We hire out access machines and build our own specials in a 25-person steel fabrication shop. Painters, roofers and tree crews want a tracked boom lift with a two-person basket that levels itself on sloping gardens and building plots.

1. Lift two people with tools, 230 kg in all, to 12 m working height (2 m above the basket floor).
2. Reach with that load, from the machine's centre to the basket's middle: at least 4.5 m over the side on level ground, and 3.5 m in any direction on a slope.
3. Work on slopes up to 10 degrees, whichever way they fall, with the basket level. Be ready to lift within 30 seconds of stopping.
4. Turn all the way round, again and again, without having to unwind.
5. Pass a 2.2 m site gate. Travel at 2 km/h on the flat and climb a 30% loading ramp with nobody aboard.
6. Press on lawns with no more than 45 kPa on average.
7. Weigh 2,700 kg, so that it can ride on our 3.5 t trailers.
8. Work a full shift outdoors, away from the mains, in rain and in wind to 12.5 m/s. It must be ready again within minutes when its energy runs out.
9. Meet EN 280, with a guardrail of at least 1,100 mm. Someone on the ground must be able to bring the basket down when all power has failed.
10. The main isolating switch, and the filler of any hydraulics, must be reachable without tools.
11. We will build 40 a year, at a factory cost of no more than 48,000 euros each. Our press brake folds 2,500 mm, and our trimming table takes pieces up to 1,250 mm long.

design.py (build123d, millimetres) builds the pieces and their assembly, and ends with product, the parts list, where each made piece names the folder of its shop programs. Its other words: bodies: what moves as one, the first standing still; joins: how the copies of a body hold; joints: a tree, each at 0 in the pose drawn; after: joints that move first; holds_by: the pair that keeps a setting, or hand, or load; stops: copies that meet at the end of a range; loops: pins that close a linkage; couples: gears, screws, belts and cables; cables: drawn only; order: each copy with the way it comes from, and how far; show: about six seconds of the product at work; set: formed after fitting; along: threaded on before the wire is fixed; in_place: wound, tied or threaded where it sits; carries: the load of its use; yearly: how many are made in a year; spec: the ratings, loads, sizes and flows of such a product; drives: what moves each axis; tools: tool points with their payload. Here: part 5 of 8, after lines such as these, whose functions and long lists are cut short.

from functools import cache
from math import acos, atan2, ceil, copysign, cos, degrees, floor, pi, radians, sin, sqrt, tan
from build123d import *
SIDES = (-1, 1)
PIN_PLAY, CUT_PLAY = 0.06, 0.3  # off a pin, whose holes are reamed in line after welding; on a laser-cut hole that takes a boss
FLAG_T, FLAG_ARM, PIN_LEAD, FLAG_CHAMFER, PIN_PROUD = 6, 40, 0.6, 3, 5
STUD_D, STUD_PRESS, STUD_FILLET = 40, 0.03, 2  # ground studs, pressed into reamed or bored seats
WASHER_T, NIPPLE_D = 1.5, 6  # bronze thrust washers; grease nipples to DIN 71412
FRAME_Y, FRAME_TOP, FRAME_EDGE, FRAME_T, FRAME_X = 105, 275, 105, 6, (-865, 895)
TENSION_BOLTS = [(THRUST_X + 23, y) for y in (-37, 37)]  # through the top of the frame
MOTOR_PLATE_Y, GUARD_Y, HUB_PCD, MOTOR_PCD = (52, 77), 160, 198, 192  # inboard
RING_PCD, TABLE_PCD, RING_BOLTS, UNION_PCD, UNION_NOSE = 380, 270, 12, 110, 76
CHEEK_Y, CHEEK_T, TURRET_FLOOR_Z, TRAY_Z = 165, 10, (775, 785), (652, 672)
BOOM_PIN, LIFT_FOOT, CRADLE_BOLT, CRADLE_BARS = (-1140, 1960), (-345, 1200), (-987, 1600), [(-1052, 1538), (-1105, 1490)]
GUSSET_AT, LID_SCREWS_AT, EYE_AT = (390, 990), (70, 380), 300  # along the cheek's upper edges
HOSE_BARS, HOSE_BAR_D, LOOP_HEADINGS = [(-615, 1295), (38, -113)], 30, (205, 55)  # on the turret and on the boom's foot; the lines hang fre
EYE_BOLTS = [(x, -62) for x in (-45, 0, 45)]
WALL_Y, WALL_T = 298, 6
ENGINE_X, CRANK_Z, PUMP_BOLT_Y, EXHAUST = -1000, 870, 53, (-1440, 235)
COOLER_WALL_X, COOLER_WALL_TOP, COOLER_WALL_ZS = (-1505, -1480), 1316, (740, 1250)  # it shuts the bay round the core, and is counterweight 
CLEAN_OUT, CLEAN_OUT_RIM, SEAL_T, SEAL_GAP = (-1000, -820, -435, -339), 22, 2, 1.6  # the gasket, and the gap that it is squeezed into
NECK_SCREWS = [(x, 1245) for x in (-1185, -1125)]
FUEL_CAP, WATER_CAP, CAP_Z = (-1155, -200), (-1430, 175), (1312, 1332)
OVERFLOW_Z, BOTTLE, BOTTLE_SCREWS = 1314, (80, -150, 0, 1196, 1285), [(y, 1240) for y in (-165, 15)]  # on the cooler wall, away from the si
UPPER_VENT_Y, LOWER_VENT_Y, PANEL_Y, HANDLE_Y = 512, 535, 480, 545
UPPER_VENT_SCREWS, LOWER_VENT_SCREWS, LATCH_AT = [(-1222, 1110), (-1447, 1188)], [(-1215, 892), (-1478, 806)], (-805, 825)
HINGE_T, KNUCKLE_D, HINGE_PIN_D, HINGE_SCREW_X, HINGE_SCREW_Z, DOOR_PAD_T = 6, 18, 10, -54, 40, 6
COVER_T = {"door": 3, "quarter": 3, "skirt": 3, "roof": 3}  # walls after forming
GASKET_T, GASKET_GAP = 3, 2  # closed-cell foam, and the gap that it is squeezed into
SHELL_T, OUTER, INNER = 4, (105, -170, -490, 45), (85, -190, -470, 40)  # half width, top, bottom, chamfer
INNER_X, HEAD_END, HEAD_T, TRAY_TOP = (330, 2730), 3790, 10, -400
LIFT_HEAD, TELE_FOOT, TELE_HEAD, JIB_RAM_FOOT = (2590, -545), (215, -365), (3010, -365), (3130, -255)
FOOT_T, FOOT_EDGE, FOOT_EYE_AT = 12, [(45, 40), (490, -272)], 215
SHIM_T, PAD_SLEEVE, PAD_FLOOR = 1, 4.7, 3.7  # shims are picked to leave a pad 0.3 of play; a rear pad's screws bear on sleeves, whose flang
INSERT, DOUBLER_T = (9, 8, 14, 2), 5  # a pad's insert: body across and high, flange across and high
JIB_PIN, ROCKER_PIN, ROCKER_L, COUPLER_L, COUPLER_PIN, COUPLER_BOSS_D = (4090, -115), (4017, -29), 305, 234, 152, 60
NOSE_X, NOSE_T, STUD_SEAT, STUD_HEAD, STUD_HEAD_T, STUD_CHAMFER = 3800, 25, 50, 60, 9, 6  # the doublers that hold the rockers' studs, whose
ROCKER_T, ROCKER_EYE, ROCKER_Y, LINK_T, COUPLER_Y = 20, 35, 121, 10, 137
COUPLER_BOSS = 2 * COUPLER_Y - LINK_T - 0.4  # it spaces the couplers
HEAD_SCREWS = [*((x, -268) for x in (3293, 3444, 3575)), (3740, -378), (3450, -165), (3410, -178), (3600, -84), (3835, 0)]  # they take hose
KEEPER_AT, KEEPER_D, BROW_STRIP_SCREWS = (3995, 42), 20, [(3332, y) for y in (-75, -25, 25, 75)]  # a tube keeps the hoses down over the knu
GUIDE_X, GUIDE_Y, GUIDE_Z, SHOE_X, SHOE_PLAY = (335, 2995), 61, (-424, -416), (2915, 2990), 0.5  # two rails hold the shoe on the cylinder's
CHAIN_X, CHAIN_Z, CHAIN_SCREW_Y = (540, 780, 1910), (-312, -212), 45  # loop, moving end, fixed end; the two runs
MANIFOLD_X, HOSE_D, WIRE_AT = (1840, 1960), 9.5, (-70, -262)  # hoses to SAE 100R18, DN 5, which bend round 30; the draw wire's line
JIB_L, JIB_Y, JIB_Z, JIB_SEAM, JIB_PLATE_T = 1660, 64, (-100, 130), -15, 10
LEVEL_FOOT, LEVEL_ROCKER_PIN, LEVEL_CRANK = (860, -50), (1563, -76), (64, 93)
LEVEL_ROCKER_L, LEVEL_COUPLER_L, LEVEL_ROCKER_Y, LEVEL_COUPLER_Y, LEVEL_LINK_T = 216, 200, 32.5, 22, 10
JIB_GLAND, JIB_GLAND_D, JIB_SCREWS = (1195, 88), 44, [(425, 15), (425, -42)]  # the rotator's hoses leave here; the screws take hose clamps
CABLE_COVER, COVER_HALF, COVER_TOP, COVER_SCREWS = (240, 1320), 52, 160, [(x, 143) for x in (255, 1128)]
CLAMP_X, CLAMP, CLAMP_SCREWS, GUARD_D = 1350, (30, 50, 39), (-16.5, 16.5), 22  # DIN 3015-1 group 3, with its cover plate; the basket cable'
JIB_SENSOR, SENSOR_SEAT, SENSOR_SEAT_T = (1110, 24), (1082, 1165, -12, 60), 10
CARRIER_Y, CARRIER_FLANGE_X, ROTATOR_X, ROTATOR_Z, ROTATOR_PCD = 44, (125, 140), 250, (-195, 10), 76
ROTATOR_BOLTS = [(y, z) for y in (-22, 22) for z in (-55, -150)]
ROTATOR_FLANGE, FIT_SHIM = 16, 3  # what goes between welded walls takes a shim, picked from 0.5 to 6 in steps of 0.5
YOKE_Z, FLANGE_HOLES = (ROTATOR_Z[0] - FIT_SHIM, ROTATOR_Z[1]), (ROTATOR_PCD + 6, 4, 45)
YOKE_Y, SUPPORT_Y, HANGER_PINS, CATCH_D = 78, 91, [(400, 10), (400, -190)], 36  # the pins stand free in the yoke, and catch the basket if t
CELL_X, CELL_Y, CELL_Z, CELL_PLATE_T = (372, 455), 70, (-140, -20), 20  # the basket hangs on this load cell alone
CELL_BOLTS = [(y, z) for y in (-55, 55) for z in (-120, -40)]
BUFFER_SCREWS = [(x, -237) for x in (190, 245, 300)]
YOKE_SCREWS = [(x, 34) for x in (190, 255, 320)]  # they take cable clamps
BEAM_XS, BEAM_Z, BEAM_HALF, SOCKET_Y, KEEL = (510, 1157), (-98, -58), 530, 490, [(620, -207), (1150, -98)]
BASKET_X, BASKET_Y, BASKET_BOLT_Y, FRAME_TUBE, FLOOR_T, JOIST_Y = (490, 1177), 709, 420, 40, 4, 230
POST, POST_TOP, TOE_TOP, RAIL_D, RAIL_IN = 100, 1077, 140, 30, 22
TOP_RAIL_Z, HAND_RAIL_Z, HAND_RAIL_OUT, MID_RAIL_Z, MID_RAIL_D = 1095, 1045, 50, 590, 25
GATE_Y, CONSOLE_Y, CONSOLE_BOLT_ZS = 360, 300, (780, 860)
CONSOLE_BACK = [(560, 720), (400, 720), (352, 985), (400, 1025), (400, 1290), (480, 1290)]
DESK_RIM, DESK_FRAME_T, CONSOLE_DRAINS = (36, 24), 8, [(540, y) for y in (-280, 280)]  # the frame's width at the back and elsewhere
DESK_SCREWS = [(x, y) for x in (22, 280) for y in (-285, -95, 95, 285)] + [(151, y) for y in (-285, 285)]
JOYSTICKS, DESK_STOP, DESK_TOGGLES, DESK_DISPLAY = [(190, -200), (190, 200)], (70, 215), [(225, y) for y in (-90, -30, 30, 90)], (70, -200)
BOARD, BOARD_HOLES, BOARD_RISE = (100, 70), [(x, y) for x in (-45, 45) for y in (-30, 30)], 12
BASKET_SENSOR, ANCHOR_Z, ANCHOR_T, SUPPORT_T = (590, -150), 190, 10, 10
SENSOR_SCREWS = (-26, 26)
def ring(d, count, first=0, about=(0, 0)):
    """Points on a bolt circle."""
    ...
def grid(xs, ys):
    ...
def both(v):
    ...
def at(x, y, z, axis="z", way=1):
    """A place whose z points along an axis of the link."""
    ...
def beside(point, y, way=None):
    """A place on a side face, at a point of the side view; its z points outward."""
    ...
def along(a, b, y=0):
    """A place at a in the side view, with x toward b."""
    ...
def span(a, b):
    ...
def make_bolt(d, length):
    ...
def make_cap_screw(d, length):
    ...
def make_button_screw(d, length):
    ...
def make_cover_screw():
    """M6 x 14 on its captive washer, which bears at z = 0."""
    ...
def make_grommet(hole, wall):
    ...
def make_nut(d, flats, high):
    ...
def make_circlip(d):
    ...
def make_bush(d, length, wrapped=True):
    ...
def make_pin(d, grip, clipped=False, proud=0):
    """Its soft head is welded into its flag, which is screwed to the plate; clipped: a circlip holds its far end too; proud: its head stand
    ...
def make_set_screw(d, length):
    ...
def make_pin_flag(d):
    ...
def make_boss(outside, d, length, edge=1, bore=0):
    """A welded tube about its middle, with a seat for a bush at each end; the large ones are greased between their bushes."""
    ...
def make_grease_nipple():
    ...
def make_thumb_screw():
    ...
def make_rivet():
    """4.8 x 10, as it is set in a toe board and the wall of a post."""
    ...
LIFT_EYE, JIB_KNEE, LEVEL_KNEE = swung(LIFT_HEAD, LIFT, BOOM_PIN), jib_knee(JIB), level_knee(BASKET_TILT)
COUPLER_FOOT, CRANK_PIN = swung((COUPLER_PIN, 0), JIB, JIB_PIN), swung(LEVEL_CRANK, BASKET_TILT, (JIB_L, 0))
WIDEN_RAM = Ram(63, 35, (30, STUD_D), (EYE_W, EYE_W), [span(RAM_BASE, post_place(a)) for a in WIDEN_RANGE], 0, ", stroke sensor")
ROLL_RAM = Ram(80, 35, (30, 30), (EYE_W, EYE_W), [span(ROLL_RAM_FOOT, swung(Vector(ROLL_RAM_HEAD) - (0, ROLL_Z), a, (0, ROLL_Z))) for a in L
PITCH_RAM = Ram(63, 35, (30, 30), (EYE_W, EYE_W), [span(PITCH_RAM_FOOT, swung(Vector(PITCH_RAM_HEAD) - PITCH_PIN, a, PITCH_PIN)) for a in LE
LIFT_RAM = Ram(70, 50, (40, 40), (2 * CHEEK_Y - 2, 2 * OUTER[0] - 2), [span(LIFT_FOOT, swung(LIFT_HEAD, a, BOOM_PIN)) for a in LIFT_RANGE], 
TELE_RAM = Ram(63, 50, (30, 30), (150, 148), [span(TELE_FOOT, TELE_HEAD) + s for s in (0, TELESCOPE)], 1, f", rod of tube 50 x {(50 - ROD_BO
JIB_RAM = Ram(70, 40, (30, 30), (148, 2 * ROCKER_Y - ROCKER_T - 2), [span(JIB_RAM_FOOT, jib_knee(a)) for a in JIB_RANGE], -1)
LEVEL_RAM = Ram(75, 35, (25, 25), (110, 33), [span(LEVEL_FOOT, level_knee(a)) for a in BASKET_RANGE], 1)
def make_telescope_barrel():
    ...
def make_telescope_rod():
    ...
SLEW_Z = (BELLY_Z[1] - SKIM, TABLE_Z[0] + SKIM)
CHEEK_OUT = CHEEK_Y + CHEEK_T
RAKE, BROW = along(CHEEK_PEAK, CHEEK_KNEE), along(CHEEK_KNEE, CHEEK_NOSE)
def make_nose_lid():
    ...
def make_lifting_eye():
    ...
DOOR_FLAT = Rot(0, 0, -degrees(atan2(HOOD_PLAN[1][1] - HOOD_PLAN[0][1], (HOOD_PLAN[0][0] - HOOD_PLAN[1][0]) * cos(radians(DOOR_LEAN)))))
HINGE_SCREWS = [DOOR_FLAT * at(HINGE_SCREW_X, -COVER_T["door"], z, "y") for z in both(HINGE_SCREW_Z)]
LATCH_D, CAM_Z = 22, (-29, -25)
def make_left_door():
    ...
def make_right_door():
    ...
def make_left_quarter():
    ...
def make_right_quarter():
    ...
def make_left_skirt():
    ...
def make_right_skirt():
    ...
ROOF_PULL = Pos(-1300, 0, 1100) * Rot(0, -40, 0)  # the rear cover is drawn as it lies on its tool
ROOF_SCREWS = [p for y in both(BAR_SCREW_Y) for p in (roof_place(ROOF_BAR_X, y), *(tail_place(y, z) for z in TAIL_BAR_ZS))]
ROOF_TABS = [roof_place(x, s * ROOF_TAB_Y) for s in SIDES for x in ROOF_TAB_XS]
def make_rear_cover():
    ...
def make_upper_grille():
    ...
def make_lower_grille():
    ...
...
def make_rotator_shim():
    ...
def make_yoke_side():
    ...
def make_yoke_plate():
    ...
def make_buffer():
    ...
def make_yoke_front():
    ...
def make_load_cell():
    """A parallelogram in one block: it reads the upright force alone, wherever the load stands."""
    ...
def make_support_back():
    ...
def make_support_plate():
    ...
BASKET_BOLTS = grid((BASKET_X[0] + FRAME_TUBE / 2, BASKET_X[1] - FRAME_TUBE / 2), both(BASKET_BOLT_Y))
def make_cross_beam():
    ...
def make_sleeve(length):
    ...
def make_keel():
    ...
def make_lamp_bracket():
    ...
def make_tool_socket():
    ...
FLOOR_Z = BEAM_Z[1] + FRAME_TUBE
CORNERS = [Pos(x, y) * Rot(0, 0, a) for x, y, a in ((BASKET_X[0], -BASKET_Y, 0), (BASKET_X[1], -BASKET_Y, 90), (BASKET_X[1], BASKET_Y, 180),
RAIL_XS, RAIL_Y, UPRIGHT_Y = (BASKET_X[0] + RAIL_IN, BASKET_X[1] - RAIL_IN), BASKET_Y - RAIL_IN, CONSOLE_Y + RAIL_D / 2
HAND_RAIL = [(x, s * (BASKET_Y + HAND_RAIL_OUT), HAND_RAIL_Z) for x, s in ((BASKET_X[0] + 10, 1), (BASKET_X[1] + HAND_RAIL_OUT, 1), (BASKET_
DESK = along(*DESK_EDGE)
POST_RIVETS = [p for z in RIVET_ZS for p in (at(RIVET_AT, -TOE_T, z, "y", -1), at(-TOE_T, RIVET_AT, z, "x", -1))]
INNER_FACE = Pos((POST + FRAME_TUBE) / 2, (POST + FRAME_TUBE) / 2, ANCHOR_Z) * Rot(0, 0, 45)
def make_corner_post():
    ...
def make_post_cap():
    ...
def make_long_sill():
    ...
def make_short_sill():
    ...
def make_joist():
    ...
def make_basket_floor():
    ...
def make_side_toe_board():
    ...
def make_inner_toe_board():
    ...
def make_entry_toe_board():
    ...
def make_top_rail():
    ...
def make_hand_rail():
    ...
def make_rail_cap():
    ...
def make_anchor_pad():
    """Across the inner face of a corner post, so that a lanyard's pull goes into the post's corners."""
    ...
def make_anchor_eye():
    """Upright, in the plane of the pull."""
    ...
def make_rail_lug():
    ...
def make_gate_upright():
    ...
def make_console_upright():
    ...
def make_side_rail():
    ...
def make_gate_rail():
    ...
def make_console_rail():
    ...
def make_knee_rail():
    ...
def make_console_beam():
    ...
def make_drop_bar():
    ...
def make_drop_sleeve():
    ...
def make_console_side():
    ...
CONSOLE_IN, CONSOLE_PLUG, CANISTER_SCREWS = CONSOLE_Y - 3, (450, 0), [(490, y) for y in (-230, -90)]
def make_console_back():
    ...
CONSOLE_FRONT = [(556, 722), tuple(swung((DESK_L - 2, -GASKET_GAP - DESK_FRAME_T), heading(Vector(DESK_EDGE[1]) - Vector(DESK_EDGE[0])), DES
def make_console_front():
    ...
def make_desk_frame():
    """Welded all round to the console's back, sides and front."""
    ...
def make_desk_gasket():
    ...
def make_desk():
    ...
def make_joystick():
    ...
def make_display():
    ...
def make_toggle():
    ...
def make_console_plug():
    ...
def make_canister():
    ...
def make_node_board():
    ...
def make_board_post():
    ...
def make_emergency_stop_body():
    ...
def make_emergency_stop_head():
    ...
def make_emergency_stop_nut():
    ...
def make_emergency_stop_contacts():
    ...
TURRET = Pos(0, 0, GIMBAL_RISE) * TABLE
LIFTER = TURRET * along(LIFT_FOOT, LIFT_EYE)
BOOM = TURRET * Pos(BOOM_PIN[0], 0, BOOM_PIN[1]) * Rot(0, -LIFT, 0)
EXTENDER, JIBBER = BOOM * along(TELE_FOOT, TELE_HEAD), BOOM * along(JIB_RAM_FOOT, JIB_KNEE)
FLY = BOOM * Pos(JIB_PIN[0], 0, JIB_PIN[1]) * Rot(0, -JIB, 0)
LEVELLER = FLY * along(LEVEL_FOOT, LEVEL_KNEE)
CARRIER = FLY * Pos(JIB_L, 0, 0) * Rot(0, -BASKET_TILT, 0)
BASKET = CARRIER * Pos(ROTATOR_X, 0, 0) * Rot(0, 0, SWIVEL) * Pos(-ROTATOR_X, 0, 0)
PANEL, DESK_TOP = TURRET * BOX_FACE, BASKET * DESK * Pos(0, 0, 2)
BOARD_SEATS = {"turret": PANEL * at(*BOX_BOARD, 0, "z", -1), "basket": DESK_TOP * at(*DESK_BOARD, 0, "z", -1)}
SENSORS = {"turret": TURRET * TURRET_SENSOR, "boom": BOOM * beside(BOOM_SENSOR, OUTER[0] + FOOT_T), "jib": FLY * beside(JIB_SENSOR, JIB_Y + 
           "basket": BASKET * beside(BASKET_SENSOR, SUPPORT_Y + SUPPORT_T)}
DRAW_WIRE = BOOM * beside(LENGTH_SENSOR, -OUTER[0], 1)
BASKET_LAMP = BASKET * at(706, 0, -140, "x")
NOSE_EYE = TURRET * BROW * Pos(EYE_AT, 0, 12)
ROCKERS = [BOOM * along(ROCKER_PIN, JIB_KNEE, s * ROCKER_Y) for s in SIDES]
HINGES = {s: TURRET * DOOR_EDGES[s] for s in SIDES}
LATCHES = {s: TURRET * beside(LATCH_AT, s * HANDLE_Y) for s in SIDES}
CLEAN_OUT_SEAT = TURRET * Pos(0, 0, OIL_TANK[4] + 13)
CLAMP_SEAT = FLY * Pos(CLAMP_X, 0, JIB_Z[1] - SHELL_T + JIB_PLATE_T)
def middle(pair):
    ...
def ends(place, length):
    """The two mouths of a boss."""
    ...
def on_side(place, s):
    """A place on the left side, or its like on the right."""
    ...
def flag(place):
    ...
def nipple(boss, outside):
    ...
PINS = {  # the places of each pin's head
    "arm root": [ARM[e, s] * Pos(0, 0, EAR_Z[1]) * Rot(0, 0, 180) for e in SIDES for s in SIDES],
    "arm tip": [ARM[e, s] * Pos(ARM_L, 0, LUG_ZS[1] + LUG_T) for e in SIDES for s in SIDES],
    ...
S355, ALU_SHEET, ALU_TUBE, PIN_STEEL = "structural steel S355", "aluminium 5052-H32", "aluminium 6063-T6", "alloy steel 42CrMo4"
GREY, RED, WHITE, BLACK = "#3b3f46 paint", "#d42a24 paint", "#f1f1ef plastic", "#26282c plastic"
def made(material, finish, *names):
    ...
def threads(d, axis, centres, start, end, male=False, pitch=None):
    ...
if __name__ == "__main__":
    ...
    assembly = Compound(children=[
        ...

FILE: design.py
        *[BOOM * RIB_LINE * Pos(0, s * (OUTER[0] + 9.5), 0) * make_mouth_strip() for s in SIDES],  # Mouth strip
        *[BOOM * RIB_LINE * beside(p, s * (OUTER[0] + 11)) * make_button_screw(6, 10) for s in SIDES for p in STRIP_SCREWS],  # Button screw M6x10
        BOOM * Pos(0, 0, OUTER[1] + DOUBLER_T + 1.5) * make_brow_strip(),  # Brow strip
        *[BOOM * Pos(*p, OUTER[1] + DOUBLER_T + 3) * make_button_screw(6, 10) for p in BROW_STRIP_SCREWS],  # Button screw M6x10
        BOOM * Pos(LUG_TIP[0], 0, LUG_TIP[1]) * Rot(0, -LUG_SLOPE, 0) * Pos(0, 0, -4) * make_lug_bridge(),  # Lug bridge
        *[BOOM * Pos(0, s * (OUTER[0] + FOOT_T / 2), 0) * make_lift_lug() for s in SIDES],  # Lift lug
        *[BOOM * Pos(0, s * (OUTER[0] + FOOT_T / 2), 0) * make_foot_plate() for s in SIDES],  # Foot plate
        *[BOOM * Pos(TELE_FOOT[0], s * (OUTER[0] - 12.5), TELE_FOOT[1]) * make_foot_ring() for s in SIDES],  # Foot ring
        BOOM * beside(HOSE_BARS[1], -OUTER[0], 1) * make_foot_bar(),  # Foot bar
        BOOM * at(0, 0, 0, "y") * make_boss(66, 40, 2 * CHEEK_Y - 32),  # Foot boss
        nipple(BOOM * at(0, 0, 0, "y"), 66) * make_grease_nipple(),  # Grease nipple
        *[p * Pos(0, 0, -40) * make_bush(40, 40) for p in ends(BOOM * at(0, 0, 0, "y"), 2 * CHEEK_Y - 32)],  # Bush 40x40
        *[BOOM * p * Pos(0, 0, -SHIM_T / 2) * make_pad_shim() for p in FRONT_PADS],  # Pad shim
        *[BOOM * p * Pos(0, 0, -SHIM_T) * make_wear_pad() for p in FRONT_PADS],  # Wear pad
        *[BOOM * h * Pos(0, 0, -SHIM_T) * make_pad_insert() for p in FRONT_PADS for h in pad_holes(p)],  # Pad insert
        *[BOOM * h * Pos(0, 0, SHELL_T + DOUBLER_T) * make_bolt(6, 20) for p in FRONT_PADS[:4] for h in pad_holes(p)],  # Bolt M6x20
        *[BOOM * h * Pos(0, 0, SHELL_T) * make_bolt(6, 16) for p in FRONT_PADS[4:] for h in pad_holes(p)],  # Bolt M6x16
        BOOM * make_left_inner_shell(),  # Left inner shell
        BOOM * make_right_inner_shell(),  # Right inner shell
        BOOM * Pos(0, 0, INNER[1] - SHELL_T - DOUBLER_T / 2) * make_pad_backer(),  # Pad backer
        BOOM * make_head_tray(),  # Head tray
        BOOM * Pos(0, 0, INNER[2] + SHELL_T + DOUBLER_T / 2) * make_sole_strip(),  # Sole strip
        *[BOOM * Pos(0, s * (INNER[0] - SHELL_T + GUIDE_Y) / 2, middle(GUIDE_Z)) * make_guide_rail() for s in SIDES],  # Guide rail
        *[BOOM * Pos(0, s * (INNER[0] - HEAD_T / 2), 0) * make_head_side() for s in SIDES],  # Head side
        BOOM * make_head_top(),  # Head top
        BOOM * beside(KEEPER_AT, HEAD_T - INNER[0], 1) * make_hose_keeper(),  # Hose keeper
        *[BOOM * Pos(0, s * (INNER[0] + NOSE_T / 2), 0) * make_head_nose() for s in SIDES],  # Head nose
        BOOM * Pos(0, 0, WIRE_AT[1] - 2.5) * make_wire_lug(),  # Wire lug
        *[BOOM * beside(ROCKER_PIN, s * (ROCKER_Y + ROCKER_T / 2)) * make_rocker_stud() for s in SIDES],  # Rocker stud
        BOOM * HUMP_TOP * Pos(0, 0, 1.5) * make_head_cover(),  # Head cover
        *[BOOM * HUMP_TOP * Pos(*p, 3) * make_button_screw(6, 12) for p in HEAD_COVER_SCREWS],  # Button screw M6x12
        *[BOOM * beside(p, s * INNER[0]) * make_button_screw(8, 10) for s in SIDES for p in HEAD_SCREWS],  # Button screw M8x10
        BOOM * make_chain_end(),  # Chain end
        *[BOOM * Pos(CHAIN_X[1] - 35, y, INNER[1]) * make_button_screw(6, 16) for y in both(CHAIN_SCREW_Y)],  # Button screw M6x16
        EXTENDER * make_telescope_barrel(),  # Telescope ram barrel
        EXTENDER * TELE_RAM.out(span(TELE_FOOT, TELE_HEAD)) * make_telescope_rod(),  # Telescope ram rod
        BOOM * make_energy_chain(),  # Energy chain
        *[BOOM * Pos(CHAIN_X[2] - 35, y, CHAIN_Z[0] + 12) * make_cap_screw(6, 35) for y in both(CHAIN_SCREW_Y)],  # Cap screw M6x35
        JIBBER * JIB_RAM.barrel(),  # Jib ram barrel
        JIBBER * JIB_RAM.out(span(JIB_RAM_FOOT, JIB_KNEE)) * JIB_RAM.piston_rod(),  # Jib ram rod
        *[p * make_pin(30, 2 * INNER[0]) for p in PINS["head"]],  # Head pin
        *[flag(p) * make_pin_flag(30) for p in PINS["head"]],  # Pin flag 30
        *[p * Pos(FLAG_ARM, 0, FLAG_T) * make_bolt(8, 16) for p in PINS["head"]],  # Bolt M8x16
        BOOM * Pos(TELE_HEAD[0], 0, TELE_HEAD[1]) * at(0, 0, PIN_PLAY / 2 - 27, "z", -1) * make_set_screw(8, 12),  # Set screw
        *[p * make_pin(30, 2 * (OUTER[0] + FOOT_T)) for p in PINS["telescope"]],  # Telescope pin
        *[flag(p) * make_pin_flag(30) for p in PINS["telescope"]],  # Pin flag 30
        *[p * Pos(FLAG_ARM, 0, FLAG_T) * make_bolt(8, 16) for p in PINS["telescope"]],  # Bolt M8x16
        EXTENDER * at(PIN_PLAY / 2 - 27, 0, 0, "x", -1) * make_set_screw(8, 12),  # Set screw
        *[BOOM * p * Pos(0, 0, -SHIM_T / 2) * make_pad_shim() for p in REAR_PADS],  # Pad shim
        *[BOOM * p * Pos(0, 0, -SHIM_T) * make_rear_pad() for p in REAR_PADS],  # Rear pad
        *[BOOM * h * Pos(0, 0, -SHIM_T) * make_pad_sleeve() for p in REAR_PADS for h in pad_holes(p)],  # Pad sleeve
        *[BOOM * h * at(0, 0, -SHIM_T - PAD_SLEEVE, "z", -1) * make_cap_screw(6, 16) for p in REAR_PADS[:4] for h in pad_holes(p)],  # Cap screw M6x16
        *[BOOM * h * at(0, 0, -SHIM_T - PAD_SLEEVE, "z", -1) * make_cap_screw(6, 10) for p in REAR_PADS[4:] for h in pad_holes(p)],  # Cap screw M6x10
        *[BOOM * FOOT_EYE * Pos(0, s * (OUTER[0] + FOOT_T + 6), 0) * make_lifting_eye() for s in SIDES],  # Lifting eye
        *[BOOM * FOOT_EYE * beside(p, s * (OUTER[0] + FOOT_T + 12)) * make_bolt(12, 25) for s in SIDES for p in EYE_BOLTS],  # Bolt M12x25
        SENSORS["boom"] * make_inclinometer(),  # Inclinometer
        *[SENSORS["boom"] * Pos(x, 0, 5) * make_cap_screw(6, 14) for x in SENSOR_SCREWS],  # Cap screw M6x14
        DRAW_WIRE * make_length_sensor(),  # Length sensor
        *[DRAW_WIRE * at(x, 0, -FOOT_T, "z", -1) * make_cap_screw(6, 20) for x in SENSOR_SCREWS],  # Cap screw M6x20
        *[p * make_pin(40, 2 * CHEEK_OUT, False, PIN_PROUD) for p in PINS["boom"]],  # Turret pin
        *[flag(p) * make_pin_flag(40) for p in PINS["boom"]],  # Pin flag 40
        *[p * Pos(FLAG_ARM, 0, FLAG_T) * make_bolt(8, 16) for p in PINS["boom"]],  # Bolt M8x16
        LIFTER * LIFT_RAM.barrel(),  # Lift ram barrel
        LIFTER * LIFT_RAM.out(span(LIFT_FOOT, LIFT_EYE)) * LIFT_RAM.piston_rod(),  # Lift ram rod

        *[p * make_pin(40, 2 * CHEEK_OUT, False, PIN_PROUD) for p in PINS["lift foot"]],  # Turret pin
        *[flag(p) * make_pin_flag(40) for p in PINS["lift foot"]],  # Pin flag 40
        *[p * Pos(FLAG_ARM, 0, FLAG_T) * make_bolt(8, 16) for p in PINS["lift foot"]],  # Bolt M8x16
        *[p * make_pin(40, 2 * (OUTER[0] + FOOT_T)) for p in PINS["lift head"]],  # Lift pin
        *[flag(p) * make_pin_flag(40) for p in PINS["lift head"]],  # Pin flag 40
        *[p * Pos(FLAG_ARM, 0, FLAG_T) * make_bolt(8, 16) for p in PINS["lift head"]],  # Bolt M8x16
        # jib
        FLY * make_jib_belly(),  # Jib belly
        FLY * make_left_jib_back(),  # Left jib back
        FLY * make_right_jib_back(),  # Right jib back
        *[FLY * Pos(LEVEL_FOOT[0], s * (JIB_Y + 1), LEVEL_FOOT[1]) * make_jib_ring() for s in SIDES],  # Jib ring
        *[FLY * Pos(0, s * (JIB_Y + JIB_PLATE_T / 2), 0) * make_jib_head_plate() for s in SIDES],  # Jib head plate
        *[FLY * Pos(0, s * (JIB_Y + JIB_PLATE_T / 2), 0) * make_jib_foot_plate() for s in SIDES],  # Jib foot plate
        *[FLY * Pos(0, s * (JIB_Y - SHELL_T / 2), 0) * make_head_packer() for s in SIDES],  # Head packer
        *[FLY * Pos(0, s * (JIB_Y - SHELL_T / 2), 0) * make_foot_packer() for s in SIDES],  # Foot packer
        FLY * Pos(0, 0, JIB_Z[0] - JIB_PLATE_T / 2) * make_jib_strap(),  # Jib strap
        FLY * Pos(0, 0, JIB_Z[1] - SHELL_T + JIB_PLATE_T / 2) * make_jib_tie(),  # Jib tie
        CLAMP_SEAT * make_cable_clamp(),  # Cable clamp
        *[CLAMP_SEAT * Pos(0, y, CLAMP[2]) * make_cap_screw(6, 45) for y in CLAMP_SCREWS],  # Cap screw M6x45
        FLY * Pos(0, JIB_Y + SENSOR_SEAT_T / 2, 0) * make_sensor_seat(),  # Sensor seat
        *[FLY * Pos(x, s * (COVER_HALF - 8), 0) * make_cover_block() for s in SIDES for x, z in COVER_SCREWS],  # Cover block
        FLY * make_cable_cover(),  # Cable cover
        *[FLY * beside(p, s * COVER_HALF) * make_button_screw(6, 12) for s in SIDES for p in COVER_SCREWS],  # Button screw M6x12
        *[FLY * beside(p, s * (JIB_Y + JIB_PLATE_T)) * make_button_screw(8, 10) for s in SIDES for p in JIB_SCREWS],  # Button screw M8x10
        FLY * beside(JIB_GLAND, JIB_Y) * make_grommet(JIB_GLAND_D, SHELL_T),  # Jib grommet
        nipple(FLY * at(0, 0, 0, "y"), 66) * make_grease_nipple(),  # Grease nipple
        FLY * at(0, 0, 0, "y") * make_boss(66, 40, 2 * (INNER[0] - HEAD_T - 1)),  # Jib boss
        FLY * at(COUPLER_PIN, 0, 0, "y") * make_boss(COUPLER_BOSS_D, 30, COUPLER_BOSS),  # Coupler boss
        *[p * Pos(0, 0, -40) * make_bush(40, 40) for p in ends(FLY * at(0, 0, 0, "y"), 2 * (INNER[0] - HEAD_T - 1))],  # Bush 40x40
        *[p * Pos(0, 0, -30) * make_bush(30, 30) for p in ends(FLY * at(COUPLER_PIN, 0, 0, "y"), COUPLER_BOSS)],  # Bush 30x30
        CARRIER * Pos(middle(CARRIER_FLANGE_X), 0, 0) * make_carrier_flange(),  # Carrier flange
        *[CARRIER * Pos(0, s * CARRIER_Y, 0) * make_carrier_side() for s in SIDES],  # Carrier side
        CARRIER * at(0, 0, 0, "y") * make_boss(56, 40, 2 * JIB_Y - 2),  # Carrier boss
        nipple(CARRIER * at(0, 0, 0, "y"), 56) * make_grease_nipple(),  # Grease nipple
        *[p * Pos(0, 0, -40) * make_bush(40, 40) for p in ends(CARRIER * at(0, 0, 0, "y"), 2 * JIB_Y - 2)],  # Bush 40x40
        CARRIER * Pos(ROTATOR_X, 0, 0) * make_rotator_body(),  # Rotator body
        BASKET * Pos(ROTATOR_X, 0, 0) * make_rotator_shaft(),  # Rotator shaft
        *[CARRIER * at(CARRIER_FLANGE_X[0], *p, "x", -1) * make_cap_screw(12, 35) for p in ROTATOR_BOLTS],  # Cap screw M12x35
        FLY * beside(CRANK_PIN, 0, 1) * make_boss(40, 25, 2 * CARRIER_Y - 11),  # Crank boss
        *[FLY * along(LEVEL_KNEE, CRANK_PIN, s * LEVEL_COUPLER_Y) * make_level_coupler() for s in SIDES],  # Level coupler
        *[p * Pos(0, 0, -25) * make_bush(25, 25) for p in ends(FLY * beside(CRANK_PIN, 0, 1), 2 * CARRIER_Y - 11)],  # Bush 25x25
        *[FLY * beside(LEVEL_KNEE, s * (LEVEL_COUPLER_Y + LEVEL_LINK_T / 2)) * Pos(0, 0, -10) * make_bush(25, 10, False) for s in SIDES],  # Bush 25x10
        *[p * make_pin(25, 2 * CARRIER_Y + 10) for p in PINS["crank"]],  # Crank pin
        *[flag(p) * make_pin_flag(25) for p in PINS["crank"]],  # Pin flag 25
        *[p * Pos(FLAG_ARM, 0, FLAG_T) * make_bolt(8, 16) for p in PINS["crank"]],  # Bolt M8x16
        LEVELLER * LEVEL_RAM.barrel(),  # Level ram barrel
        LEVELLER * LEVEL_RAM.out(span(LEVEL_FOOT, LEVEL_KNEE)) * LEVEL_RAM.piston_rod(),  # Level ram rod
        FLY * beside(LEVEL_ROCKER_PIN, 0, 1) * make_boss(40, 25, 2 * JIB_Y - 2),  # Rocker boss
        *[FLY * along(LEVEL_ROCKER_PIN, LEVEL_KNEE, s * LEVEL_ROCKER_Y) * make_level_rocker() for s in SIDES],  # Level rocker
        *[p * Pos(0, 0, -25) * make_bush(25, 25) for p in ends(FLY * beside(LEVEL_ROCKER_PIN, 0, 1), 2 * JIB_Y - 2)],  # Bush 25x25
        *[p * make_pin(25, 2 * LEVEL_ROCKER_Y + LEVEL_LINK_T) for p in PINS["knee"]],  # Knee pin
        *[flag(p) * make_pin_flag(25) for p in PINS["knee"]],  # Pin flag 25
        *[p * Pos(FLAG_ARM, 0, FLAG_T) * make_bolt(8, 16) for p in PINS["knee"]],  # Bolt M8x16
        *[p * make_pin(25, 2 * JIB_Y + 12) for p in PINS["level ram"]],  # Level ram pin
        *[flag(p) * make_pin_flag(25) for p in PINS["level ram"]],  # Pin flag 25
        *[p * Pos(FLAG_ARM, 0, FLAG_T) * make_bolt(8, 16) for p in PINS["level ram"]],  # Bolt M8x16
        SENSORS["jib"] * make_inclinometer(),  # Inclinometer
        *[SENSORS["jib"] * Pos(x, 0, 5) * make_cap_screw(6, 14) for x in SENSOR_SCREWS],  # Cap screw M6x14
        *[p * make_pin(25, 2 * (JIB_Y + JIB_PLATE_T)) for p in PINS["rocker"]],  # Rocker pin
        *[flag(p) * make_pin_flag(25) for p in PINS["rocker"]],  # Pin flag 25
        *[p * Pos(FLAG_ARM, 0, FLAG_T) * make_bolt(8, 16) for p in PINS["rocker"]],  # Bolt M8x16
        *[p * make_pin(40, 2 * (JIB_Y + JIB_PLATE_T)) for p in PINS["carrier"]],  # Gimbal pin
        *[flag(p) * make_pin_flag(40) for p in PINS["carrier"]],  # Pin flag 40
        *[p * Pos(FLAG_ARM, 0, FLAG_T) * make_bolt(8, 16) for p in PINS["carrier"]],  # Bolt M8x16
        *[p * make_pin(40, 2 * (INNER[0] + NOSE_T)) for p in PINS["jib"]],  # Jib pin
        *[flag(p) * make_pin_flag(40) for p in PINS["jib"]],  # Pin flag 40
        *[p * Pos(FLAG_ARM, 0, FLAG_T) * make_bolt(8, 16) for p in PINS["jib"]],  # Bolt M8x16
        *[p * make_jib_rocker() for p in ROCKERS],  # Jib rocker
        *[p * at(0, -ROCKER_T / 2, 0, "y") * make_rocker_bush() for p in ROCKERS],  # Bush 40x20
        *[p * at(-ROCKER_EYE, 0, 0, "x", -1) * make_grease_nipple() for p in ROCKERS],  # Grease nipple
        *[BOOM * beside(JIB_KNEE, s * (ROCKER_Y + ROCKER_T / 2)) * Pos(0, 0, -ROCKER_T) * make_bush(30, ROCKER_T, False) for s in SIDES],  # Bush 30x20
        *[BOOM * beside(ROCKER_PIN, s * (ROCKER_Y + ROCKER_T / 2 + 0.25)) * make_circlip(STUD_D) for s in SIDES],  # Circlip 40
        *[BOOM * along(COUPLER_FOOT, JIB_KNEE, s * COUPLER_Y) * make_jib_coupler() for s in SIDES],  # Jib coupler
        *[p * make_pin(30, 2 * COUPLER_Y + LINK_T, True) for p in PINS["link"]],  # Link pin
        *[p * at(0, 0, -2 * COUPLER_Y - LINK_T - 0.25, "z", -1) * make_circlip(30) for p in PINS["link"]],  # Circlip 30
        *[flag(p) * make_pin_flag(30) for p in PINS["link"]],  # Pin flag 30
        *[p * Pos(FLAG_ARM, 0, FLAG_T) * make_bolt(8, 16) for p in PINS["link"]],  # Bolt M8x16
        # basket and its support
        *[BASKET * Pos(0, s * (YOKE_Y + 5), 0) * make_yoke_side() for s in SIDES],  # Yoke side
        *[BASKET * Pos(0, 0, z + w * 7.5) * make_yoke_plate() for z, w in zip(YOKE_Z, SIDES)],  # Yoke plate
        BASKET * Pos(ROTATOR_X, 0, YOKE_Z[0] + FIT_SHIM / 2) * make_rotator_shim(),  # Rotator shim
        *[BASKET * at(*p, z + 15 * w, "z", w) * make_cap_screw(10, 30) for z, w in zip(YOKE_Z, SIDES) for p in ring(*FLANGE_HOLES, (ROTATOR_X, 0))],  # Cap screw M10x30
        BASKET * make_buffer(),  # Buffer
        *[BASKET * beside(p, s * (YOKE_Y + 10)) * make_bolt(8, 20) for s in SIDES for p in BUFFER_SCREWS],  # Bolt M8x20
        *[BASKET * beside(p, s * (YOKE_Y + 10)) * make_button_screw(8, 10) for s in SIDES for p in YOKE_SCREWS],  # Button screw M8x10
        *[BASKET * Pos(0, s * (SUPPORT_Y + SUPPORT_T / 2), 0) * make_support_plate() for s in SIDES],  # Support plate
        *[BASKET * Pos(x, 0, middle(BEAM_Z)) * make_cross_beam() for x in BEAM_XS],  # Cross beam
        *[BASKET * Pos(*p, BEAM_Z[0]) * make_sleeve(BEAM_Z[1] - BEAM_Z[0]) for p in BASKET_BOLTS],  # Beam sleeve
        BASKET * Pos(703, 0, 0) * make_lamp_bracket(),  # Lamp bracket
        BASKET * along(*KEEL) * Pos(0, 0, -3) * make_keel(),  # Keel
        *[BASKET * Pos(BEAM_XS[1] + 65, s * SOCKET_Y, 0) * make_tool_socket() for s in SIDES],  # Tool socket
        *[p * make_pin(30, 2 * (SUPPORT_Y + SUPPORT_T)) for p in PINS["hanger"]],  # Hanger pin
        *[flag(p) * make_pin_flag(30) for p in PINS["hanger"]],  # Pin flag 30
        *[p * Pos(FLAG_ARM, 0, FLAG_T) * make_bolt(8, 16) for p in PINS["hanger"]],  # Bolt M8x16
        BASKET * Pos(CELL_X[0] - CELL_PLATE_T / 2, 0, 0) * make_yoke_front(),  # Yoke front
        BASKET * Pos(CELL_X[1] + CELL_PLATE_T / 2, 0, 0) * make_support_back(),  # Support back
        BASKET * make_load_cell(),  # Load cell
        *[BASKET * at(x + w * CELL_PLATE_T, *p, "x", w) * make_bolt(12, 40) for x, w in zip(CELL_X, SIDES) for p in CELL_BOLTS],  # Bolt M12x40
        BASKET_LAMP * make_work_lamp(),  # Work lamp
        BASKET_LAMP * Pos(0, 0, 40.5) * make_lamp_lens(),  # Lamp lens
        BASKET_LAMP * at(0, 0, -6, "z", -1) * make_nut(8, 13, 9.5),  # Lock nut M8
        SENSORS["basket"] * make_inclinometer(),  # Inclinometer
        *[SENSORS["basket"] * Pos(x, 0, 5) * make_cap_screw(6, 14) for x in SENSOR_SCREWS],  # Cap screw M6x14
        BASKET * Pos(0, 0, FLOOR_Z + FLOOR_T / 2) * make_basket_floor(),  # Basket floor
        *[BASKET * Pos(x, 0, FLOOR_Z - FRAME_TUBE / 2) * make_long_sill() for x in (BASKET_X[0] + FRAME_TUBE / 2, BASKET_X[1] - FRAME_TUBE / 2)],  # Long sill
        *[BASKET * Pos(*p, FLOOR_Z - FRAME_TUBE) * make_sleeve(FRAME_TUBE) for p in BASKET_BOLTS],  # Sill sleeve
        *[BASKET * Pos(0, s * JOIST_Y, FLOOR_Z - FRAME_TUBE / 2) * make_joist() for s in SIDES],  # Joist
        *[BASKET * Pos(middle(BASKET_X), s * (BASKET_Y - FRAME_TUBE / 2), FLOOR_Z - FRAME_TUBE / 2) * make_short_sill() for s in SIDES],  # Short sill
        *[BASKET * p * make_corner_post() for p in CORNERS],  # Corner post
        *[BASKET * Pos(RAIL_XS[1], s * GATE_Y, FLOOR_Z + FLOOR_T) * Rot(0, 0, 90) * make_gate_upright() for s in SIDES],  # Gate upright
        *[BASKET * Pos(RAIL_XS[0], s * UPRIGHT_Y, FLOOR_Z + FLOOR_T) * Rot(0, 0, 90) * make_console_upright() for s in SIDES],  # Console upright
        *[BASKET * at(BASKET_X[0] + POST, s * RAIL_Y, MID_RAIL_Z, "x") * make_side_rail() for s in SIDES],  # Side rail
        *[BASKET * at(RAIL_XS[1], s * (BASKET_Y - POST), MID_RAIL_Z, "y", -s) * Rot(0, 0, 90) * make_gate_rail() for s in SIDES],  # Gate rail
        *[BASKET * at(RAIL_XS[0], s * (BASKET_Y - POST), MID_RAIL_Z, "y", -s) * Rot(0, 0, 90) * make_console_rail() for s in SIDES],  # Console rail
        BASKET * at(RAIL_XS[0], 8 - UPRIGHT_Y, MID_RAIL_Z, "y") * Rot(0, 0, 90) * make_knee_rail(),  # Knee rail
        *[BASKET * Pos(BASKET_X[0] + FRAME_TUBE / 2, s * (UPRIGHT_Y + RAIL_D / 2), 970) * Rot(0, 0, 90 - 90 * s) * make_console_beam() for s in SIDES],  # Console beam
        BASKET * at(RAIL_XS[1], 15 - GATE_Y, MID_RAIL_Z + MID_RAIL_D / 2 + 22, "y") * Rot(0, 0, 90) * make_drop_bar(),  # Drop bar
        *[BASKET * Pos(RAIL_XS[1], s * GATE_Y, MID_RAIL_Z + MID_RAIL_D / 2) * make_drop_sleeve() for s in SIDES],  # Drop sleeve
        *[BASKET * p * Pos(0, 0, POST_TOP + 1.5) * make_post_cap() for p in CORNERS],  # Post cap
        BASKET * make_top_rail(),  # Top rail
        *[BASKET * Pos(0, 0, HAND_RAIL_Z) * p * make_rail_lug() for p in (*CORNERS[:3], *(c * Rot(180, 0, -90) for c in CORNERS[1:]))],  # Rail lug
        BASKET * make_hand_rail(),  # Hand rail
        *[BASKET * at(*HAND_RAIL[k], "x", -1) * Pos(0, 0, 1.5) * make_rail_cap() for k in (0, -1)],  # Rail cap
        *[BASKET * p * INNER_FACE * Pos(ANCHOR_T / 2, 0, 0) * make_anchor_pad() for p in CORNERS[::3]],  # Anchor pad
        *[BASKET * p * INNER_FACE * Pos(ANCHOR_T, 0, 0) * make_anchor_eye() for p in CORNERS[::3]],  # Anchor eye
        *[BASKET * Pos(0, s * (BASKET_Y + 1.5), 0) * make_side_toe_board() for s in SIDES],  # Side toe board
        BASKET * Pos(BASKET_X[0] - 1.5, 0, 0) * make_inner_toe_board(),  # Inner toe board
        BASKET * Pos(BASKET_X[1] + 1.5, 0, 0) * make_entry_toe_board(),  # Entry toe board
        *[BASKET * corner * p * make_rivet() for corner in CORNERS for p in POST_RIVETS],  # Rivet
        *[BASKET * Pos(*p, FLOOR_Z + FLOOR_T) * make_bolt(10, 100) for p in BASKET_BOLTS],  # Bolt M10x100
        *[BASKET * at(*p, BEAM_Z[0], "z", -1) * make_nut(10, 16, 11.4) for p in BASKET_BOLTS],  # Lock nut M10
        BASKET * make_console_back(),  # Console back
        *[BASKET * Pos(0, s * (CONSOLE_Y - 1.5), 0) * make_console_side() for s in SIDES],  # Console side
        BASKET * along(*CONSOLE_FRONT) * Pos(0, 0, 1) * make_console_front(),  # Console front
        BASKET * DESK * Pos(0, 0, -GASKET_GAP - DESK_FRAME_T / 2) * make_desk_frame(),  # Desk frame
        BASKET * DESK * Pos(0, 0, GASKET_T / 2 - GASKET_GAP) * make_desk_gasket(),  # Desk gasket
        BASKET * at(*CONSOLE_PLUG, CONSOLE_BACK[0][1], "z", -1) * make_console_plug(),  # Console plug
        BASKET * at(*CONSOLE_PLUG, CONSOLE_BACK[0][1], "z", -1) * at(0, 0, -2, "z", -1) * make_nut(32, 38, 6),  # Panel nut
        BASKET * make_canister(),  # Canister
        *[BASKET * Pos(*p, CONSOLE_BACK[0][1] + 2) * make_cap_screw(6, 14) for p in CANISTER_SCREWS],  # Cap screw M6x14
        *[BASKET * beside((RAIL_XS[0], z), s * (CONSOLE_Y + RAIL_D)) * make_bolt(8, 45) for s in SIDES for z in CONSOLE_BOLT_ZS],  # Bolt M8x45
        *[BASKET * beside((RAIL_XS[0], z), s * CONSOLE_IN, -s) * make_nut(8, 13, 9.5) for s in SIDES for z in CONSOLE_BOLT_ZS],  # Lock nut M8
        BASKET * DESK * Pos(0, 0, 1) * make_desk(),  # Desk
        *[BOARD_SEATS["basket"] * Pos(*p) * make_board_post() for p in BOARD_HOLES],  # Board post
        DESK_TOP * Pos(*DESK_STOP) * make_emergency_stop_body(),  # Stop body
        DESK_TOP * Pos(*DESK_STOP) * make_emergency_stop_head(),  # Stop head
        DESK_TOP * Pos(*DESK_STOP) * make_emergency_stop_nut(),  # Stop nut
        DESK_TOP * Pos(*DESK_STOP) * make_emergency_stop_contacts(),  # Stop contacts
        *[DESK_TOP * Pos(*p) * make_toggle() for p in DESK_TOGGLES],  # Toggle
        *[DESK_TOP * Pos(*p) * make_nut(12, 15, 3) for p in DESK_TOGGLES],  # Toggle nut
        BOARD_SEATS["basket"] * Pos(0, 0, BOARD_RISE) * make_node_board(),  # Node board
        *[BOARD_SEATS["basket"] * Pos(*p, BOARD_RISE + 1.6) * make_cap_screw(3, 6) for p in BOARD_HOLES],  # Cap screw M3x6
        *[DESK_TOP * Pos(*p) * make_joystick() for p in JOYSTICKS],  # Joystick
        DESK_TOP * Pos(*DESK_DISPLAY) * make_display(),  # Display
        *[DESK_TOP * at(*p, -2, "z", -1) * make_nut(32, 38, 6) for p in (*JOYSTICKS, DESK_DISPLAY)],  # Panel nut
        *[DESK_TOP * Pos(*p) * make_button_screw(6, 12) for p in DESK_SCREWS],  # Button screw M6x12
        # covers
        TURRET * BROW * Pos(0, 0, 1.5) * make_nose_lid(),  # Nose lid
        *[TURRET * BROW * Pos(*p, 3) * make_thumb_screw() for p in grid(LID_SCREWS_AT, both(CHEEK_Y + CHEEK_T / 2))],  # Thumb screw
        *[NOSE_EYE * Pos(0, s * (CHEEK_OUT + 31), 0) * make_lifting_eye() for s in SIDES],  # Lifting eye
        *[NOSE_EYE * beside(p, s * (CHEEK_OUT + 37)) * make_bolt(12, 30) for s in SIDES for p in EYE_BOLTS],  # Bolt M12x30
        *[CLEAN_OUT_SEAT * Pos(*p, SEAL_GAP + 5) * make_cap_screw(6, 16) for p in CLEAN_OUT_SCREWS],  # Cap screw M6x16
        *[TURRET * at(COOLER_WALL_X[1] + 6, *p, "x") * make_cap_screw(6, 16) for p in BOTTLE_SCREWS],  # Cap screw M6x16
        TURRET * ROOF_PULL * make_rear_cover(),  # Rear cover
        *[TURRET * p * make_cover_screw() for p in ROOF_SCREWS],  # Cover screw
        TURRET * Pos(*FUEL_CAP, CAP_Z[0]) * make_filler_cap(),  # Filler cap
        TURRET * Pos(*WATER_CAP, CAP_Z[1]) * make_pressure_cap(),  # Pressure cap
        TURRET * make_left_skirt(),  # Left skirt
        TURRET * make_right_skirt(),  # Right skirt
        TURRET * make_left_quarter(),  # Left quarter
        TURRET * make_right_quarter(),  # Right quarter
        TURRET * make_left_door(),  # Left door
        TURRET * make_right_door(),  # Right door
        *[TURRET * p * make_cover_screw() for p in ROOF_TABS],  # Cover screw
        *[TURRET * Pos(0, s * (UPPER_VENT_Y + 0.75), 0) * make_upper_grille() for s in SIDES],  # Upper grille
        *[TURRET * beside(p, s * (UPPER_VENT_Y + 1.5)) * make_button_screw(6, 16) for s in SIDES for p in UPPER_VENT_SCREWS],  # Button screw M6x16
        *[TURRET * Pos(0, s * (LOWER_VENT_Y + 0.75), 0) * make_lower_grille() for s in SIDES],  # Lower grille
        *[TURRET * beside(p, s * (LOWER_VENT_Y + 1.5)) * make_button_screw(6, 16) for s in SIDES for p in LOWER_VENT_SCREWS],  # Button screw M6x16
        *[HINGES[s] * DOOR_FLAT * Pos(0, -COVER_T["door"] - DOOR_PAD_T / 2, 0) * make_root_plate() for s in SIDES],  # Root plate
        TURRET * make_left_door_tube(),  # Left door tube
        TURRET * make_right_door_tube(),  # Right door tube
        *[TURRET * on_side(DOOR_PADS[0], s) * make_door_pad() for s in SIDES],  # Door pad
        *[TURRET * on_side(DOOR_PADS[1], s) * make_end_pad() for s in SIDES],  # End pad
        *[HINGES[s] * p * make_button_screw(6, 12) for s in SIDES for p in HINGE_SCREWS],  # Button screw M6x12
        *[LATCHES[s] * Rot(0, 0, 45 * s - 45) * make_latch_body() for s in SIDES],  # Latch body
        *[LATCHES[s] * at(0, 0, -COVER_T["door"], "z", -1) * make_nut(LATCH_D, 27, 5) for s in SIDES],  # Barrel nut
        *[LATCHES[s] * make_latch_handle() for s in SIDES],  # Latch handle
        *[LATCHES[s] * make_latch_cam() for s in SIDES],  # Latch cam
    ])

product = {
    "name": "Self-levelling tracked boom lift, 12 m",
    "yearly": 40,
    # Bolts are of grade 8.8, those of the slew drive, the sprockets and the load cell 10.9; all that have no lock nut are set with thread locker.
    "pieces": {
        **made(S355, GREY, "Belly plate", "Hull rib", "Hull side", "Hull end", "Deck", "Hull ear", "Ram lug", "Belly pan", "Hatch cover", "Arm web",
            "Arm top", "Arm sole", "Arm cap", "Arm boss", "Short boss", "Left track frame", "Right track frame", "Thrust plate", "Track bulkhead",
            "Lug bulkhead", "Track saddle", "Idler rail", "Motor plate", "Guard post", "Belt skid", "Arm lug", "Post lug", "Ram post", "Motor guard", "Slew table",
            "Spine web", "Spine plate", "Roll mast", "Spine sole", "Union fork", "Guard tab", "Gimbal side", "Gimbal end", "Pitch lug",
            "Pitch ram lug", "Roll ear", "Roll packer", "Roll bridge", "Gimbal guard", "Engine tray", "Back web", "Turret floor", "Cheek", "Front web", "Cheek ring", "Head board",
            "Cheek flange", "Cheek gusset", "Pitch boss", "Ram gusset", "Ram cheek", "Eye seat", "Side shelf", "Nose", "Lamp seat", "Bumper",
            "Bay front", "Bay wall", "Hood bar", "Tail strip", "Tail pipe", "Roof tab", "Door keeper",
            "Root plate", "Left door tube", "Right door tube", "Door pad", "End pad", "Cooler wall", "Upper vent post", "Lower vent post",
            "Counterweight", "Oil tank lid", "Oil tank floor", "Oil tank side", "Oil port side", "Suction pipe", "Filter seat", "Oil baffle",
            "Port boss", "Gauge pad", "Cover seat", "Tank cover", "Hose bar", "Foot bar", "Brow strip", "Hose keeper", "Sensor seat", "Cradle arm",
            "Cradle bar", "Boom shell", "Left mouth shell", "Right mouth shell", "Mouth rib", "Mouth cap", "Mouth saddle", "Mouth collar",
            "Mouth strip", "Lug bridge", "Lift lug", "Foot plate", "Foot ring", "Foot boss", "Left inner shell", "Right inner shell", "Pad backer",
            "Head tray", "Sole strip", "Guide rail", "Head side", "Head top", "Head nose", "Head cover", "Wire lug", "Jib belly", "Left jib back", "Right jib back",
            "Jib ring", "Jib head plate", "Jib foot plate", "Head packer", "Foot packer", "Jib strap", "Jib tie",
            "Cable cover", "Cover block", "Jib boss", "Coupler boss", "Carrier flange",
            "Carrier side", "Carrier boss", "Crank boss", "Level coupler", "Rocker boss", "Level rocker", "Jib coupler", "Yoke plate", "Yoke side",
            "Yoke front", "Support back", "Cross beam", "Support plate", "Beam sleeve", "Lamp bracket", "Keel", "Tool socket"),
        **made(S355, RED, "Tow eye", "Lifting eye"),
        **made(PIN_STEEL, "zinc steel", "Arm root pin", "Arm tip pin", "Clevis pin", "Gimbal pin", "Roll pin", "Bridge pin", "Pitch pin", "Head pin",
            "Telescope pin", "Turret pin", "Lift pin", "Crank pin", "Knee pin", "Level ram pin", "Rocker pin", "Jib pin", "Link pin", "Hanger pin",
            "Post stud"),
        **made(S355, "zinc steel", "Pin flag 25", "Pin flag 30", "Pin flag 40"),
        **made(PIN_STEEL, GREY, "Jib rocker", "Rocker stud"),
        **made("wear steel 450 HB", "black paint", "Sprocket"),
        **made(S355, "black paint", "Control box", "Box end", "Box flange", "Desk", "Upper grille", "Lower grille"),
        **made("FR4", "green", "Node board"),
        **made("stainless steel 304", "stainless steel", "Pad shim", "Rotator shim", "Wall shim"),

        **made("foam", "black rubber", "Box gasket", "Desk gasket"),
        **made("rubber NBR", "black rubber", "Tank gasket"),
        **made("acetal (POM)", "black plastic", "Wear pad", "Rear pad"),
        **made(ALU_SHEET, "aluminium", "Basket floor", "Post cap", "Rail lug", "Rail cap", "Anchor eye", "Anchor pad", "Side toe board",
            "Inner toe board", "Entry toe board"),
        **made(ALU_TUBE, "aluminium", "Long sill", "Sill sleeve", "Joist", "Short sill", "Corner post", "Gate upright", "Console upright",
            "Side rail", "Gate rail", "Console rail", "Knee rail", "Console beam", "Drop bar", "Drop sleeve", "Top rail", "Hand rail"),
        **made(ALU_SHEET, GREY, "Console back", "Console side", "Console front", "Desk frame"),
        **made(S355, "#b9bcc2 paint", "Nose lid"),
        **made("ASA", WHITE, "Rear cover", "Left quarter", "Right quarter", "Left door", "Right door"),
        **made("ASA", BLACK, "Left skirt", "Right skirt"),
        "Slew housing": {"bought": "worm slew drive 14 inch, 85:1, self-locking, IP65, with orbital motor 80 cm3 and brake", "material": "ductile iron", "finish": GREY, "grams": 44000, "threads": threads(16, "z", ring(RING_PCD, RING_BOLTS, 15), SLEW_Z[0], SLEW_Z[0] + 32)},
        "Slew ring": {"bought": "worm slew drive 14 inch, 85:1, self-locking, IP65, with orbital motor 80 cm3 and brake", "material": "alloy steel", "finish": "steel", "grams": 22000, "threads": threads(16, "z", ring(TABLE_PCD, RING_BOLTS, 15), SLEW_Z[1], SLEW_Z[1] - 34)},
        "Union body": {"bought": "rotary union, 12 ways, with 6-way slip ring and redundant absolute slew encoder", "material": "steel", "finish": "zinc steel", "grams": 8000, "threads": threads(8, "z", ring(UNION_PCD, 4, 45), SLEW_Z[0], SLEW_Z[0] + 20)},
        "Union spindle": {"bought": "rotary union, 12 ways, with 6-way slip ring and redundant absolute slew encoder", "material": "steel", "finish": "zinc steel", "grams": 6000},
        "Bolt M8x16": {"bought": "ISO4017 M8x16"},
        "Button screw M8x12": {"bought": "ISO7380 M8x12"},
        "Bush 40x40": {"bought": "wrapped composite bush 40 x 44 x 40, for greasing", "material": "mild steel strip with sintered bronze and pocketed acetal lining", "finish": "tin-plated steel", "grams": 79},
        "Bolt M12x25": {"bought": "ISO4017 M12x25"},
        "Tensioner": {"bought": "track idler 276 with fork, recoil spring and grease tensioner", "material": "steel", "finish": GREY, "grams": 15000, "threads": threads(12, "z", TENSION_BOLTS, FRAME_TOP - FRAME_T, FRAME_TOP - FRAME_T - 24)},
        "Idler": {"bought": "track idler 276 with fork, recoil spring and grease tensioner", "material": "cast steel", "finish": "black paint", "grams": 14000},
        "Roller shaft": {"bought": "track roller 124, sealed, oil filled, with shaft tapped M12", "material": "steel", "finish": "steel", "grams": 900, "threads": [*threads(12, "z", [(0, 0)], (FRAME_Y - FRAME_T), 73), *threads(12, "z", [(0, 0)], -(FRAME_Y - FRAME_T), -73)]},
        "Roller": {"bought": "track roller 124, sealed, oil filled, with shaft tapped M12", "material": "hardened steel", "finish": "black paint", "grams": 5200},
        "Travel motor": {"bought": "travel drive: self-shifting two-speed piston motor 16 / 8 cm3 in a planetary gearbox 37:1, spring brake, face seals", "material": "ductile iron", "finish": GREY, "grams": 13000, "threads": threads(12, "z", ring(MOTOR_PCD, 6), MOTOR_PLATE_Y[0], 36)},
        "Travel hub": {"bought": "travel drive: self-shifting two-speed piston motor 16 / 8 cm3 in a planetary gearbox 37:1, spring brake, face seals", "material": "ductile iron", "finish": "black paint", "grams": 12000, "threads": threads(10, "z", ring(HUB_PCD, 8), 10, 35.8)},
        "Cap screw M10x40": {"bought": "ISO4762 M10x40"},
        "Button screw M8x20": {"bought": "ISO7380 M8x20"},
        "Widening ram barrel": {"bought": WIDEN_RAM.name(), "material": "steel", "finish": GREY, "grams": 7500},
        "Widening ram rod": {"bought": WIDEN_RAM.name(), "material": "steel", "finish": "chrome", "grams": 4400},
        "Circlip 30": {"bought": "shaft circlip DIN 471 30 x 1.5, groove 28.6 x 1.6", "material": "spring steel", "finish": "blackened spring steel", "grams": 3},
        "Circlip 40": {"bought": "shaft circlip DIN 471 40 x 1.75, groove 37.5 x 1.85", "material": "spring steel", "finish": "blackened spring steel", "grams": 6},
        "Thrust washer": {"bought": "bronze shim washer for a 40 pin, 40.2 x 66 x 1.5", "material": "bronze with grease pockets", "finish": "bronze", "grams": 26},
        "Grease nipple": {"bought": "grease nipple M6, DIN 71412 A, straight, with red cap", "material": "steel", "finish": "red plastic", "grams": 3, "threads": threads(NIPPLE_D, "z", [(0, 0)], 0, -5.5, True)},
        "Dowel": {"bought": "hardened dowel pin 12 m6 x 40, steel, ISO 8734", "material": "hardened steel", "finish": "steel", "grams": 35},
        "Thumb screw": {"bought": "knurled thumb screw DIN 464 M6 x 16", "material": "stainless steel", "finish": "stainless steel", "grams": 29, "threads": threads(6, "z", [(0, 0)], 0, -16, True)},
        "Rivet": {"bought": "blind rivet 4.8 x 10, dome, aluminium, grip 4 to 6", "material": "aluminium", "finish": "aluminium", "grams": 1, "set": True},
        "Rubber track": {"bought": "rubber track 230 x 72 x 65, steel cords and cores, non-marking", "material": "rubber", "finish": "#8d8880 rubber", "grams": 88000},
        "Cap screw M16x45": {"bought": "ISO4762 M16x45"},
        "Roll ram barrel": {"bought": ROLL_RAM.name(), "material": "steel", "finish": GREY, "grams": 7000},
        "Roll ram rod": {"bought": ROLL_RAM.name(), "material": "steel", "finish": "chrome", "grams": 3100},
        "Pitch ram barrel": {"bought": PITCH_RAM.name(), "material": "steel", "finish": GREY, "grams": 6000},
        "Pitch ram rod": {"bought": PITCH_RAM.name(), "material": "steel", "finish": "chrome", "grams": 4600},
        "Grommet": {"bought": "open EPDM grommet for a 70 hole in 10 mm plate, bore 36", "material": "rubber", "finish": "black rubber", "grams": 25},
        "Wall grommet": {"bought": "open EPDM grommet for a 56 hole in 6 mm plate, bore 36", "material": "rubber", "finish": "black rubber", "grams": 16},
        "Engine": {"bought": "diesel engine, 2 cylinders, 0.6 l, 12.5 kW at 3600 rpm, water cooled, with starter, 12 V 40 A alternator, stop solenoid, silencer with lagged down pipe, and rubber mounts", "material": "cast iron", "finish": "#4a5560 paint", "grams": 74000, "threads": threads(10, "x", [(y, CRANK_Z) for y in both(PUMP_BOLT_Y)], ENGINE_X, ENGINE_X - 24)},
        "Pump": {"bought": "tandem gear pump 2 x 4 cm3, SAE A, 210 bar", "material": "aluminium", "finish": "aluminium", "grams": 6500},
        "Cap screw M10x30": {"bought": "ISO4762 M10x30"},
        "Cap screw M10x25": {"bought": "ISO4762 M10x25"},
        "Cooler": {"bought": "water and oil cooler, core 440 x 416, with header tank, overflow spigot and 12 V 200 W blowing fan 385", "material": "aluminium", "finish": "black paint", "grams": 12000, "threads": threads(36, "z", [WATER_CAP], CAP_Z[1] + 20, CAP_Z[1], True, 3)},
        "Fuel tank": {"bought": "diesel tank 15 l, HDPE, filled", "material": "HDPE", "finish": "black plastic", "grams": 15000},
        "Filler neck": {"bought": "steel filler neck 36 mm with bracket", "material": "steel", "finish": "zinc steel", "grams": 600, "threads": threads(6, "y", NECK_SCREWS, -WALL_Y, 8 - WALL_Y) + threads(36, "z", [FUEL_CAP], CAP_Z[0] + 20, CAP_Z[0], True, 3)},
        "Cap screw M6x14": {"bought": "ISO4762 M6x14"},
        "Cap screw M10x20": {"bought": "ISO4762 M10x20"},
        "Return filter": {"bought": "tank-top return filter 10 um with filler, breather and 215 drop tube", "material": "aluminium", "finish": "black paint", "grams": 1000},
